**Kick-off: wire cheese slicer board**

Gift and kitchenware shops want a cheese slicer that stays on the table as a serving board. It is a board with a cutting wire on a hinged arm: lift the arm, lay the cheese down, press. We plan 20,000 a year at a factory cost of no more than €9.

**Use**
- It takes blocks up to 60 mm wide and 40 mm high, and cuts off pieces up to 50 mm thick that still lie on the board. The wire must cut right through.
- Firm cheese resists the wire with about 50 N. The hand should need no more than 25 N.
- The arm opens at least 90 degrees for loading and cleaning.
- A careless 50 N push on the handle, at any point of the swing, must do no lasting damage.

**Wire**
- It must take the loop-end spare wires already in the shops: 0.4 mm thick, 144 mm long over the loops, give or take 2 mm, with the larger loop 7 mm inside.
- Users change and tighten the wire at home without tools, with a twist of no more than 1 N m.

**Size, mass and look**
- Shut, it goes into a carton 240 x 220 x 60 mm inside.
- It should weigh 1.2 to 1.6 kg, so that it sits firmly.
- Buyers expect the look of polished white marble.

**Environment**
- Wet, salty and mildly acid food, and washing by hand in warm water. Food-contact parts must suit Regulation (EC) 1935/2004.

**Shops and suppliers**
- We have sheet-metal work, welding, casting, injection and compression moulding, woodworking, turning, milling, wire and tube bending, plating and polishing. Regular suppliers cover metals, timber, plastics, rubber, glass, fasteners and catalogue parts.

## Design

### What the cut asks for

The wire has to pass through a block 60 mm wide and finish below the board's face. The hand may give only half of the 50 N that the cheese resists with, so the arm must be a lever of at least 2 to 1. The load cases are:

- **Cutting:** 50 N on the wire, with the block between hinge and hand.
- **Abuse:** 50 N on the handle, including when the arm is already shut.
- **Tightening:** up to 1 N m on the grip.

### Which way the wire swings

| Layout | At the brief's limits | Verdict |
|---|---|---|
| Wire parallel to the hinge, between two legs, grip on the crossbar | The hand is as far from the hinge as the wire: about 50 N, against 25 allowed | Loses |
| Wire pointing away from the hinge, one end on the board | An anchor 1 mm off the hinge axis changes the wire's length by about 1 mm in a quarter turn, or 15 N of tension | Loses |
| Wire pointing away from the hinge, both ends on a U-shaped arm | Tension does not depend on the swing; the hand is beyond the cheese | Chosen |

The spare wire sets the arm's length. Of its 144 mm, 126 mm runs from the pivot to the tensioner, and the rest goes into the loops and the turn round the tensioner. The plain part of the wire, between its twists, lies about 29 to 109 mm from the pivot. A block standing 30 to 90 mm out, 40 mm high, has its far top corner √(90² + 52.5²) = 104 mm away, so it meets plain wire only.

The middle of the handle is 156 mm from the pivot. The hand gives most as the wire reaches that far corner: the cut then runs from 35 to 104 mm along the wire, with its middle at 69 mm, and the hand gives 50 x 69 / 156 = 22 N.

### A board that looks like marble

| Material | Mass without a plate | Verdict |
|---|---|---|
| Marble | about 1.49 kg | Right weight, but none of our shops or suppliers works stone, and a deep blind bore in it is costly |
| Beech | lighter still | Wrong look, and swells when wet |
| Cast acrylic, marble finish | about 0.71 kg | Chosen for cost: it is routed, drilled, turned and polished in ordinary shops |

On its own, this choice misses the weight target. The acrylic slab is about 506 cm³ x 1.19 = 0.60 kg, and a plate beneath must add at least 1.2 - 0.71 = 0.49 kg. The 3 mm stainless plate adds about 80 cm³ x 7.9 = 0.63 kg, which makes 1.34 kg; its price counts against the €9. Elastic glue bonds it on, because 30 degrees of warming lengthens the acrylic by about 0.3 mm more than the steel.

The slab is 203 x 127 x 20 mm. The groove lies 57.5 mm from one end, which leaves 56 mm for the cut piece and 144 mm on the other side for the block.

Feet at the slab's own corners would let even 1.6 kg tip at 15.7 x 51.5 / 59 = 14 N on the shut handle. So two tongues of the plate carry the front feet 105 mm forward of the slab's middle, and the middle of the shut handle is only 6 mm beyond them. The worst push comes as the wire reaches the block's far top corner. Square to the arm, its line passes 48 mm from the front feet, and the board tips at about 13.1 x 99 / 48 = 27 N; a cut takes 24 N at most. Higher up the board tips sooner, at about 13.1 x 99 / 117 = 11 N as the wire first touches the block, but the wire is then in little cheese. The feet then need friction of about 12 / 32 = 0.4, which rubber gives on a dry table.

### Getting below the face

The cheese bows the wire upward. With 50 N from a block 30 to 90 mm out, I estimate that the wire's pull rises from 45 to 94 N. Mid-block it then bows by 50 x (60 x 66 / 126 - 60 / 8) / 94 = 12.7 mm, and a wire that ended just below the face would leave most of that uncut.

The pivot axis is therefore 12.5 mm below the top face, and from there the shut wire falls gently toward the front. Mid-block it lies 14.0 mm deep, 1.3 mm more than it bows. The groove is 3 mm wide, which gives the wire 1.3 mm on each side. It is 17 mm deep from end to end, which clears the wire's loop and leaves 1.5 mm under the wire at the front edge.

The wire must not be what stops the arm: even on a rounded crown it takes a set above an estimated 25 N on the handle. A steel stop, 8.5 mm high on the plate's right-hand tongue, catches the arm's front leg instead. With 50 N on the shut handle it carries 50 x 156 / 126 = 62 N. It stands 38 mm to the side of the wire, so the arm twists a little; I estimate that the wire sinks 1.2 mm at the front edge, within its 1.5 mm.

So low an arm needs tall feet. The slab's underside is 26 mm above the table, and so is the underside of the shut handle, which leaves room for fingers. The tongues keep 22 mm to the side of the handle.

### A hinge without a bush

Hand, cheese and wire all lie in one plane, so the hinge's reaction does too. The blind bore therefore crosses the groove and carries the rod on both sides: 56 mm toward the end face and 5.5 mm beyond the groove. The bore is 6.5 mm for a 6 mm rod, which is loose enough to run dry.

The wire's inner loop sits in a neck in the rod and inside the groove. It is the only thing that keeps the arm from pulling out, so there is no clip to buy.

### The arm is the spring

The U is one 6 mm stainless rod. Its stiffness is EI / (2L³/3 + L²S) with L = 67 and S = 126 mm, about 16 N/mm. Each bend is left 1.3 degrees open, so that the fitted wire pulls the U square at about 45 N.

With 50 N on the handle I estimate a wire pull of 160 N. The span then sees 160 x 67 / 21.2 = 505 MPa, and the inner side of the bends about 1.4 times as much, 700 MPa. Annealed 304 would yield, so the rod is ordered cold drawn to 650 MPa or more. That still falls short in the bends: they need a stronger temper, a wider radius or a thicker rod before release. Rod that hard can crack in a tight bend, so R8 on the centre line is to be tried on samples.

### Tightening with the handle

A threaded eye could tension the wire, but it adds pieces and usually a spanner. The handle has to be fastened anyway, so it does both jobs. It sits on an M5 stud that screws through a ring on the arm's end. With the stud loose, tilting the handle up winds wire onto the ring: 7.2 mm radius x 10 degrees = 1.26 mm. Twisting the handle then clamps the stud's tip on the rod.

On a round rod this would slip. The load is 50 x 30 + 160 x 7.2 = 2.7 N m, while 750 N of clamping with friction of 0.15 holds only 0.7 N m. So the rod has a flat whose lower edge is an eccentric ramp, R2.6 and 0.7 mm off the axis. Both the hand's push and the wire's pull drive the stud up the ramp and wedge it tighter.

The ramp reaches 40 degrees above the nominal tilt and 25 below, which is 5 mm of wire taken up or 3 mm given out. That covers the spare wires' 2 mm either way. The handle stands 2 mm clear of the ring, so that the tip seats first. The outer loop lies round the stud in that gap.

### Pieces and how they are made

| Piece | Material | Process | What it asks of the shape |
|---|---|---|---|
| Slab | Cast acrylic | Routed from plate, drilled in a jig, polished | One thickness; groove open at both ends |
| Plate | 304 sheet, 3 mm | Cut from sheet, deburred | Flat, with one size of hole |
| Stop | 304 | Turned from bar, polished | A body of revolution |
| Arm | 304 rod, cold drawn | CNC bent, neck and ramp milled, polished | One bend radius, both bends in one plane |
| Ring | 303 | Turned from bar, cross-drilled, tapped, tumbled, polished | A body of revolution with one radial thread |
| Handle | Cast acrylic | Turned, polished | A body of revolution |
| Feet, 4 | EPDM | Compression moulded | Taper, parted at the shoulder |
| Wire | Stainless spring steel | Bought | Loops that pass the rod and the stud |
| Stud M5 x 25 | Stainless 304 | Bought | Flat point |

At 80,000 feet a year a moulding tool is justified. The other pieces need only jigs and programs.

### Order of assembly

1. Bond the plate under the slab, glue the stop and the feet into the plate, and bond the stud into the handle.
2. Stand the wire's larger loop on the groove's floor, in line with the bore.
3. Push the arm through bore and loop, and draw the loop into the neck.
4. Slide the ring on, pass the stud through the outer loop and start its thread.
5. Lay the wire in the ring's channel, centre it over the groove, tilt until taut and twist tight.

### Check against the brief

| Target | Verdict |
|---|---|
| Block 60 x 40 mm | Met, on plain wire |
| Pieces to 50 mm | Met: 56 mm |
| Cuts right through | Not shown yet, and to be tested: mid-block the shut wire lies 14.0 mm deep, and 50 N from the cheese bows it upward by 12.7 mm. This needs the wire fitted at its 45 N; left slack, it bows by about 16 mm and leaves 2 mm uncut. The 1.3 mm to spare rests on an estimated pull, so the bow must be worked out with tolerances, and the pivot lowered if it falls short; the user also needs a way to tell when 45 N is reached |
| Hand force 25 N | Met, narrowly: 22 N with that block, and 50 x 75 / 156 = 24 N with it as far out as plain wire reaches, pushed square to the arm; the board stands unheld up to 27 N with the wire at the far top corner |
| Opens 90 degrees | Met: about 187 |
| 50 N push, no damage | Missed by estimate: the arm's bends see about 700 MPa, against 650 ordered. When it is shut the stop takes the push, while the wire sinks 1.2 mm of the 1.5 mm it has above the groove's floor; whether the rest covers the plate's glue layer and the tolerances is still to be worked out, as is the hold of the wire's loops at 160 N |
| Spare wires, 2 mm either way | Met |
| No tools, 1 N m | About 0.75 N m gives 750 N on the stud; the lock's hold is to be tested |
| Carton 240 x 220 x 60 mm | Met: about 216 x 194 x 46, or 57 high with a wire 2 mm over length |
| 1.2 to 1.6 kg | Met: about 1.34 kg |
| Marble look | Met by the finish |
| Food contact, washing | To be tested, the plate's glue included; the 303 ring resists salt less well than the 304 arm |
| €9 | Not costed; acrylic, the bought wire and stud, and the hinge without a bush serve it, and the plate's 0.63 kg of stainless works against it |

A weak spot that a warning alone doesn't mend:

- Nothing holds the arm up; let go short of upright, it falls shut, wire first, on the hand that lays the cheese. Past upright it comes to rest on the table behind the board, so a card in the carton tells the user to lay it right over before loading. The card also warns of the arm's front leg, which stops 8.5 mm above the plate and can pinch a finger. A card removes neither hazard: the arm needs a catch that holds it up, and the leg a guard, and neither is in the model yet.

Weak spots that stay open, to be mended or agreed with the client:

- A 6 mm rod lets the wire sag and steer in hard cheese.
- If the wire breaks, the arm can slide out; a second catch on the pivot leg would prevent it.
- The outer loop bears on the stud's thread.
- With a wire 2 mm short, the tip of the shut handle is only 15 mm above the table, so fingers under it touch.
- High in the cut, a careless push tips the board unless the other hand holds it: above 27 N with the wire at the block's far top corner, and above about 11 N where it first touches the block.

### What samples must show

The arm's bends must be strengthened first. Before release, samples must show that the wire cuts right through, that the stud's lock holds and that the drawn rod takes its R8 bends. The tests for food contact and washing, and the costing, are also still to do.

design.py (build123d, millimetres) builds the pieces and their assembly, and ends with product, the parts list, where each made piece names the folder of its shop programs. Its other words: bodies: what moves as one, the first standing still; joins: how the copies of a body hold; joints: a tree, each at 0 in the pose drawn; after: joints that move first; holds_by: the pair that keeps a setting, or hand, or load; flexible: thin and springy; stops: copies that meet at the end of a range; order: each copy with the way it comes from, and how far; show: about six seconds of the product at work; comes_out: pulls right out; bends: pressed aside as the other moves; carries: the load of its use; yearly: how many are made in a year; spec: the ratings, loads, sizes and flows of such a product; turn: leaves its place by turning; aside: pushed off its place meanwhile.

FILE: design.py
"""Marble cheese slicer: a grooved board, and a U-shaped arm that swings a taut wire into the groove."""
from math import asin, atan2, ceil, degrees, hypot, radians, sqrt, tan

from build123d import *


STONE = "acrylic"

# Slab
SLAB_L, SLAB_W, SLAB_T = 203, 127, 20
CORNER_R, EDGE_R = 5, 1.5
SLOT_FROM_END, SLOT_W, SLOT_R = 57.5, 3, 1
SLOT_DEPTH = 17  # clears the wire's loop, and the shut wire
PIVOT_FROM_REAR, PIVOT_H, BORE_D = 18.5, 7.5, 6.5
BORE_DEPTH = 66  # blind, carries the rod on both sides of the wire
DRILL_POINT = 118

# Feet
FOOT_D, FOOT_SOLE_D, FOOT_H, FOOT_R = 20, 16, 23, 1.5  # tall, for fingers under the shut handle
FOOT_INSET = 12  # from the slab's ends and rear
FOOT_FRONT = 105  # from the slab's middle: almost under the hand, so that the board doesn't tip
PEG_D, PEG_H, PEG_CHAMFER = 5.8, 2.8, 0.5  # glued into the plate
PEG_HOLE_D = 6

# Plate, bonded under the slab, and the arm's stop on it
PLATE_T, PLATE_INSET = 3, 2
TONGUE_FROM = 76  # from the middle: leaves room for fingers beside the handle
STOP_D, STOP_H, STOP_CHAMFER = 10, 8.5, 0.5  # catches the arm before the wire touches the groove's floor

# Arm
ROD_TEMPER = "cold drawn, yield 650 MPa or more"
ROD_D, SPAN = 6, 126
ROD_CHAMFER = 1  # leads the pivot leg into the wire's loop
BEND_R = 8  # drawn rod would crack in a tight, creased bend
LEG = 67  # from the wire to the middle of the span
PIVOT_TIP, HANDLE_TIP = 8, 5  # each leg's length beyond the wire
NECK_D, NECK_W = 5, 1  # seats the wire's inner loop
# The handle leg ends in a flat whose lower edge is rounded into an eccentric ramp. The stud clamps on the ramp at any tilt.
# The wire's pull and the hand's push both turn the stud uphill, so that load wedges the ring tighter, as in an eccentric collar.
FLAT_L, RUN_OUT_R = 15, 2  # from the leg's tip
RAMP_R, RAMP_OFFSET = 2.6, 0.7  # rises 15 degrees: too gently for tightening to turn the ring
TAKE_UP = 40  # degrees of ramp left above the stud, 5 mm of wire; 25 degrees lie below it
LIFT = 47.5  # the arm is drawn half raised; to take the cheese it is laid right over
SPRING_OPEN = 1.3  # degrees that each bend is left open; drawn square, the arm pulls the wire with 45 N

# Tension ring
RING_D, RING_CHAMFER = 16, 0.5
RING_BORE = 6.1  # slides on the rod
RING_W = 7
DRUM_D, CHANNEL_R = 14, 1.5  # the channel's floor and section

# Stud and handle
STUD_D, STUD_PITCH, STUD_L, STUD_CHAMFER = 5, 0.8, 25, 0.6  # ISO metric M5, A2-70, flat point
HANDLE_L, HANDLE_BASE_D, HANDLE_TAPER = 40, 16.5, 3
DOME_R, BASE_R = 9.5, 1.5
HANDLE_GAP = 2  # to the ring, so that the stud's tip seats first
HANDLE_TILT = 1  # below the line of the wire
SOCKET_D, SOCKET_DEPTH = 5.2, 18  # room for epoxy round the stud

# Wire: a stock loop-end cheese wire, as sold for spares, drawn as fitted.
# Each loop is closed by a haywire twist: both strands are laid round each other, and close wraps lock the tail.
WIRE_D = 0.4
TWIST_TURNS, TWIST_PITCH, TWIST_R = 4, 3, 0.205
LOCK_TURNS, LOCK_PITCH, LOCK_LEAD = 2, 0.45, 1
INNER_TWIST, OUTER_TWIST = 15, 2.5  # where the twists begin, from the pivot and from the drum
INNER_LOOP = 7  # inside: stood on the groove's floor it passes the rod, and is too wide to enter the bore
THROAT_L, THROAT_W = 2.5, 1.6  # where the inner loop's strands run together
WRAP_CORNER, STRAND_GAP = 2.8, 0.5  # the outer loop's two strands lie side by side in the channel
EYE_OUT, EYE_W = 8.3, 5.5  # the loop round the stud: from the ring's axis, and across
CLIMB = [((7.2, 0.7, -4.3), 3), ((EYE_OUT, EYE_W / 2, -1.5), 2)]  # corners and radii out of the channel

SLOT_X = SLAB_L / 2 - SLOT_FROM_END
PIVOT_Y = SLAB_W / 2 - PIVOT_FROM_REAR
BOARD_H = FOOT_H + PLATE_T  # the slab's underside, from the table
FOOT_PLACES = [(i * (SLAB_L / 2 - FOOT_INSET), y) for i in (-1, 1) for y in (-FOOT_FRONT, SLAB_W / 2 - FOOT_INSET)]
STOP_PLACE = (TONGUE_FROM + STOP_D / 2 + 1, PIVOT_Y - SPAN)  # under the arm's front leg
HANDLE_FROM = RING_D / 2 + HANDLE_GAP
HANDLE_TOP_R = HANDLE_BASE_D / 2 + HANDLE_L * tan(radians(HANDLE_TAPER))
WRAP_R = (DRUM_D + WIRE_D) / 2
WIRE_SKEW = degrees(asin(WRAP_R / SPAN))  # the wire leaves the drum on its underside
WIRE_RUN = sqrt(SPAN**2 - WRAP_R**2)
TWIST_L, LOCK_L = TWIST_TURNS * TWIST_PITCH, LOCK_TURNS * LOCK_PITCH
RAMP_AT = Pos(SPAN, 0) * Rot(0, 0, -WIRE_SKEW - HANDLE_TILT) * Pos(0, -RAMP_OFFSET) * Rot(0, 0, TAKE_UP)  # its centre, X square to the flat
HUB = Pos(WIRE_RUN, 0, WRAP_R) * Rot(0, HANDLE_TILT, 0)  # the ring on the wire's axes, X along the stud
ON_BASE = (Align.CENTER, Align.CENTER, Align.MIN)


def point_length(d):
    return d / 2 / tan(radians(DRILL_POINT / 2))


def drilled(d, depth):
    """A blind hole down from the origin, with the drill's point."""
    with BuildPart() as hole:
        with BuildSketch(Plane.XZ):
            Polygon((0, 0), (0, -depth - point_length(d)), (d / 2, -depth), (d / 2, 0), align=None)
        revolve()
    return hole.part


def make_slab():
    pivot_bore = drilled(BORE_D, BORE_DEPTH)
    with BuildPart() as slot:
        with Locations((SLOT_X, 0, SLAB_T)):
            Box(SLOT_W, SLAB_W + 2 * SLOT_W, SLOT_DEPTH, align=(Align.CENTER, Align.CENTER, Align.MAX))
        fillet(slot.faces().sort_by(Axis.Z)[0].edges().filter_by(Axis.Y), SLOT_R)
        with BuildSketch(Plane.XZ):  # eased lips
            with Locations((SLOT_X, SLAB_T - SLOT_R)):
                Rectangle(SLOT_W + 2 * SLOT_R, SLOT_R, align=(Align.CENTER, Align.MIN))
                with GridLocations(SLOT_W + 2 * SLOT_R, 0, 2, 1):
                    Circle(SLOT_R, mode=Mode.SUBTRACT)
        extrude(amount=SLAB_W / 2, both=True)
    with BuildPart() as slab:
        with BuildSketch():
            RectangleRounded(SLAB_L, SLAB_W, CORNER_R)
        extrude(amount=SLAB_T)
        fillet(slab.edges().filter_by(Plane.XY), EDGE_R)
        add(slot, mode=Mode.SUBTRACT)
        with Locations((SLAB_L / 2, PIVOT_Y, PIVOT_H)):
            add(pivot_bore, rotation=(0, 90, 0), mode=Mode.SUBTRACT)
    return slab.part


def make_plate():
    """Weight under the slab; two tongues carry the front feet and the arm's stop."""
    rear = SLAB_W / 2 - PLATE_INSET
    with BuildPart() as plate:
        with BuildSketch() as outline:
            with Locations((0, rear)):
                Rectangle(SLAB_L - 2 * PLATE_INSET, rear + FOOT_FRONT + FOOT_D / 2, align=(Align.CENTER, Align.MAX))
            with Locations((0, -rear)):
                Rectangle(2 * TONGUE_FROM, SLAB_W, align=(Align.CENTER, Align.MAX), mode=Mode.SUBTRACT)
            fillet(outline.vertices(), CORNER_R)
            with Locations(*FOOT_PLACES, STOP_PLACE):
                Circle(PEG_HOLE_D / 2, mode=Mode.SUBTRACT)
        extrude(amount=PLATE_T)
    return plate.part


def make_stop():
    with BuildPart() as stop:
        Cylinder(STOP_D / 2, STOP_H, align=ON_BASE)
        chamfer(stop.edges().sort_by(Axis.Z)[-1], STOP_CHAMFER)
        with Locations((0, 0, -PEG_H)):
            Cylinder(PEG_D / 2, PEG_H, align=ON_BASE)
        chamfer(stop.edges().sort_by(Axis.Z)[0], PEG_CHAMFER)
    return stop.part


def make_foot():
    with BuildPart() as foot:
        with Locations((0, 0, -FOOT_H)):
            Cone(FOOT_SOLE_D / 2, FOOT_D / 2, FOOT_H, align=ON_BASE)
        fillet(foot.edges().sort_by(Axis.Z)[0], FOOT_R)
        Cylinder(PEG_D / 2, PEG_H, align=ON_BASE)
        chamfer(foot.edges().sort_by(Axis.Z)[-1], PEG_CHAMFER)
    return foot.part


def arm_path():
    """Pivot leg along Y, span along X; the wire lies at y = 0."""
    with BuildLine() as path:
        FilletPolyline((0, -PIVOT_TIP), (0, LEG), (SPAN, LEG), (SPAN, -HANDLE_TIP), radius=BEND_R)
    return path.wire()


def make_arm():
    path = arm_path()
    with BuildPart() as relief:
        with BuildSketch(Plane.XZ.offset(HANDLE_TIP)):
            with Locations(RAMP_AT):
                Rectangle(ROD_D, 2 * ROD_D, align=(Align.MIN, Align.CENTER))
                Circle(RAMP_R, mode=Mode.SUBTRACT)
                Rectangle(RAMP_R, ROD_D, align=(Align.MIN, Align.MIN), mode=Mode.SUBTRACT)
        extrude(amount=-FLAT_L)
        fillet(relief.faces().sort_by(Axis.Y)[-1].edges().filter_by(GeomType.CIRCLE), RUN_OUT_R)
    with BuildPart() as arm:
        with BuildSketch(Plane.XZ.offset(PIVOT_TIP)):
            Circle(ROD_D / 2)
        sweep(path=path)
        chamfer(arm.faces().filter_by(GeomType.PLANE).edges(), ROD_CHAMFER)
        with BuildSketch(Plane.XZ):
            Circle(ROD_D)
            Circle(NECK_D / 2, mode=Mode.SUBTRACT)
        extrude(amount=NECK_W / 2, both=True, mode=Mode.SUBTRACT)
        add(relief, mode=Mode.SUBTRACT)
    return arm.part


def make_ring():
    with BuildPart() as ring:
        with BuildSketch(Plane.XZ) as section:
            with Locations((RING_BORE / 2, 0)):
                Rectangle((RING_D - RING_BORE) / 2, RING_W, align=(Align.MIN, Align.CENTER))
            chamfer(section.vertices().group_by(Axis.X)[-1], RING_CHAMFER)
            with Locations((DRUM_D / 2 + CHANNEL_R, 0)):
                Circle(CHANNEL_R, mode=Mode.SUBTRACT)
        revolve()
        with BuildSketch(Plane.YZ):  # tapped M5 for the stud
            Circle(STUD_D / 2)
        extrude(amount=RING_D / 2, mode=Mode.SUBTRACT)
    return ring.part


def make_stud():
    with BuildPart() as stud:
        with Locations((0, 0, -STUD_L)):
            Cylinder(STUD_D / 2, STUD_L, align=ON_BASE)
        chamfer(stud.edges().sort_by(Axis.Z)[0], STUD_CHAMFER)
    return stud.part


def handle_section():
    with BuildSketch() as section:
        Polygon((0, 0), (HANDLE_BASE_D / 2, 0), (HANDLE_TOP_R, HANDLE_L), (0, HANDLE_L), align=None)
        fillet(section.vertices().sort_by(Axis.X)[-1], DOME_R)
        fillet(section.vertices().group_by(Axis.Y)[0].sort_by(Axis.X)[-1], BASE_R)
    return section.sketch


def make_handle():
    section, socket = handle_section(), drilled(SOCKET_D, SOCKET_DEPTH)
    with BuildPart() as handle:
        with BuildSketch(Plane.XZ):
            add(section)
        revolve()
        add(socket, rotation=(180, 0, 0), mode=Mode.SUBTRACT)
    return handle.part


def inner_loop():
    """Round the pivot leg, from the tail's side; its end lies in the neck."""
    back, r, throat = -(NECK_D + WIRE_D) / 2, (INNER_LOOP + WIRE_D) / 2, INNER_TWIST - THROAT_L
    half = (INNER_TWIST - back) * tan(asin(r / (INNER_TWIST - back - r)))
    return FilletPolyline((throat, 0, THROAT_W / 2), (back, 0, half), (back, 0, -half), (throat, 0, -THROAT_W / 2), radius=r).wire()


def outer_loop():
    """Under the drum, round the stud and back, from the main strand's side."""
    eye = (STUD_D + WIRE_D) / 2
    climb, radii = zip(*CLIMB, ((EYE_OUT, EYE_W / 2, eye), eye))
    half = [(WIRE_RUN - WIRE_D, STRAND_GAP / 2, 0), (WIRE_RUN + WRAP_CORNER, STRAND_GAP / 2, 0), *[(HUB * Pos(p)).position for p in climb]]
    return FilletPolyline(*half, *[(x, -y, z) for x, y, z in half[::-1]], radius=[WRAP_R, *radii, *radii[::-1], WRAP_R]).wire()


def strand(x, way, turn):
    """One strand of a twist, from x along or against X; the strand that comes back lies opposite."""
    return Pos(x, 0, 0) * Rot(turn, 0, 0) * Rot(0, 90 * way, 0) * Helix(TWIST_PITCH, TWIST_L, TWIST_R).edge()


def wraps(x, turn):
    """The tail's close turns round the main strand, from x against X."""
    return Pos(x, 0, 0) * Rot(turn, 0, 0) * Rot(0, -90, 0) * Helix(LOCK_PITCH, LOCK_L, 2 * TWIST_R).edge()


def make_wire():
    inner, outer = INNER_TWIST + TWIST_L, WIRE_RUN - OUTER_TWIST - TWIST_L
    runs = [wraps(inner + LOCK_LEAD + LOCK_L, 90), strand(inner, -1, 0), inner_loop(), strand(INNER_TWIST, 1, 0),
            Line((inner + LOCK_LEAD, 0, 0), (outer - LOCK_LEAD, 0, 0)).edge(),
            strand(outer, 1, 90), outer_loop(), strand(outer + TWIST_L, -1, 90), wraps(outer - LOCK_LEAD, 0)]
    with BuildPart() as wire:
        with BuildLine():
            add(runs)
            for a, b in zip(runs, runs[1:]):
                Spline(a @ 1, b @ 0, tangents=(a % 1, b % 0))
        with BuildSketch(Plane(runs[0] @ 0, z_dir=runs[0] % 0)):
            Circle(WIRE_D / 2)
        sweep()
    return wire.part


PIVOT = Pos(SLOT_X, PIVOT_Y, BOARD_H + PIVOT_H) * Rot(0, 0, -90)
ARM_AT = PIVOT * Rot(0, -LIFT, 0)
WIRE_AT = ARM_AT * Rot(0, WIRE_SKEW, 0)
RING_AT = WIRE_AT * HUB

if __name__ == "__main__":
    foot = make_foot()
    assembly = Compound(children=[
        Pos(0, 0, BOARD_H) * make_slab(),  # Slab-1
        Pos(0, 0, FOOT_H) * make_plate(),  # Plate-1
        Pos(*STOP_PLACE, BOARD_H) * make_stop(),  # Stop-1
        *[Pos(x, y, FOOT_H) * foot for x, y in FOOT_PLACES],  # Foot
        ARM_AT * make_arm(),  # Arm-1
        WIRE_AT * make_wire(),  # Wire-1
        RING_AT * Rot(90, 0, 0) * make_ring(),  # Ring-1
        RING_AT * Pos(RAMP_R + STUD_L, 0, 0) * Rot(0, 90, 0) * make_stud(),  # Stud-1
        RING_AT * Pos(HANDLE_FROM, 0, 0) * Rot(0, 90, 0) * make_handle(),  # Handle-1
    ])

STUD_WAY = list(RING_AT.x_axis.direction)
# Shut, the arm's front leg lies on the stop; swung right over, the handle lies on the table.
SHUT = degrees(asin((STOP_H + ROD_D / 2 - PIVOT_H) / SPAN)) - LIFT
DOME = (Rot(0, WIRE_SKEW, 0) * HUB * Pos(HANDLE_FROM + HANDLE_L - DOME_R, 0, 0)).position
OVER = 180 + degrees(asin((BOARD_H + PIVOT_H - HANDLE_TOP_R - DOME.Z) / DOME.X)) - LIFT
# With the stud loose, raising the handle winds the wire onto the ring and draws the arm in, by 1.9 N a degree; screwed onto the ramp, the stud locks it.
SLACK = -90  # the handle's tilt from taut
# The ring slides along the leg to centre the wire; with the wire off it goes from the bend to off the tip.
RING_IN = -(LEG - BEND_R - RING_W / 2 + sqrt((BEND_R + ROD_D / 2) * (RING_BORE - ROD_D)))
RING_OFF = HANDLE_TIP + RING_W / 2 + 1
LOOSEN = 360 * ceil((ROD_D / 2 - RAMP_R) / STUD_PITCH)
UNSCREW = 360 * ceil((RING_D / 2 - RAMP_R) / STUD_PITCH)
LOOP_IN_LINE = list(WIRE_AT.x_axis.direction * (NECK_D - INNER_LOOP) / 2)  # the slack loop, centred on the bore
FEET = [f"Foot-{k + 1}" for k in range(len(FOOT_PLACES))]

product = {
    "name": "Marble cheese slicer",
    "yearly": 20000,
    "pieces": {
        "Slab": {"folder": "slab", "material": STONE, "finish": "white marble"},
        "Plate": {"folder": "plate", "material": "stainless steel 304", "finish": "stainless steel"},
        "Stop": {"folder": "stop", "material": "stainless steel 304", "finish": "polished stainless steel"},
        "Foot": {"folder": "foot", "material": "rubber EPDM", "finish": "light grey rubber"},
        "Arm": {"folder": "arm", "material": "stainless steel 304", "finish": "polished stainless steel"},
        "Wire": {"bought": "loop-end cheese wire 0.4 x 144", "material": "stainless spring steel 301", "finish": "stainless steel",
                 "flexible": True},
        "Ring": {"folder": "ring", "material": "stainless steel 303", "finish": "polished stainless steel",
                 "threads": [{"male": False, "d": STUD_D, "pitch": STUD_PITCH, "from": [RING_D / 2, 0, 0], "to": [RING_BORE / 2, 0, 0]}]},
        "Stud": {"bought": "ROD M5x25", "material": "stainless steel 304", "finish": "stainless steel"},
        "Handle": {"folder": "handle", "material": STONE, "finish": "white marble"},
    },
    "bodies": {"board": ["Slab-1", "Plate-1"], "lever": ["Arm-1", "Wire-1"], "ring": ["Ring-1"], "grip": ["Stud-1", "Handle-1"]},
    # The wire's loops are only hooked over the arm's neck and the stud, and are captive there
    "joins": [["Plate-1", "Slab-1", "glue"], *[[name, "Plate-1", "glue"] for name in ["Stop-1", *FEET]], ["Stud-1", "Handle-1", "glue"]],
    "joints": [
        {"name": "lift", "type": "hinge", "on": "board", "moves": "lever", "at": list(PIVOT.position), "axis": [-1, 0, 0], "range": [SHUT, OVER], "holds_by": "posed"},
        {"name": "tension", "type": "turn-slide", "on": "lever", "moves": "ring", "at": list(RING_AT.position), "axis": [-1, 0, 0],
         "range": {"turn": [SLACK, TAKE_UP], "slide": [RING_IN, RING_OFF]}, "comes_out": True, "after": {"lock": LOOSEN}, "holds_by": ["Stud-1", "Arm-1"]},
        {"name": "lock", "type": "screw", "on": "ring", "moves": "grip", "at": list(RING_AT.position), "axis": STUD_WAY, "pitch": STUD_PITCH, "range": [0, UNSCREW], "comes_out": True},
    ],
    "stops": [{"joint": "lift", "at": SHUT, "between": ["Arm-1", "Stop-1"]}, {"joint": "lock", "at": 0, "between": ["Stud-1", "Arm-1"]},
              {"joint": "tension.slide", "at": RING_IN, "between": ["Ring-1", "Arm-1"]}],
    "bends": [["Wire-1", "Stud-1"]],
    "order": [
        {"put": ["Slab-1"]},
        {"put": ["Plate-1"], "from": [0, 0, -1], "travel": 10},
        {"put": ["Stop-1"], "from": [0, 0, 1], "travel": 10},
        {"put": FEET, "from": [0, 0, -1], "travel": 10},
        {"put": ["Wire-1"], "from": [0, 0, 1], "travel": 20},
        {"put": ["Arm-1"], "from": [1, 0, 0], "travel": 75, "aside": {"Wire-1": LOOP_IN_LINE}},
        {"put": ["Ring-1"], "from": [-1, 0, 0], "travel": 15},
        {"group": "grip", "steps": [{"put": ["Handle-1"]}, {"put": ["Stud-1"], "from": list(-RING_AT.x_axis.direction), "travel": 25}]},
        {"put": ["@grip"], "from": STUD_WAY, "travel": 15},
    ],
    "show": [{"move": {"lift": 30}, "seconds": 0.8}, {"move": {"lift": SHUT}, "seconds": 1.8}, {"move": {"lift": 50}, "seconds": 1},
             {"move": {"lift": SHUT}, "seconds": 1.8}, {"move": {"lift": 0}, "seconds": 0.8}],
    "carries": [{"on": ["Slab-1"], "newtons": 70}],
    "spec": {"grams": 1350, "loads": [{"joint": "lift", "newtons": 50}, {"joint": "lock", "newton_metres": 1}]},
}
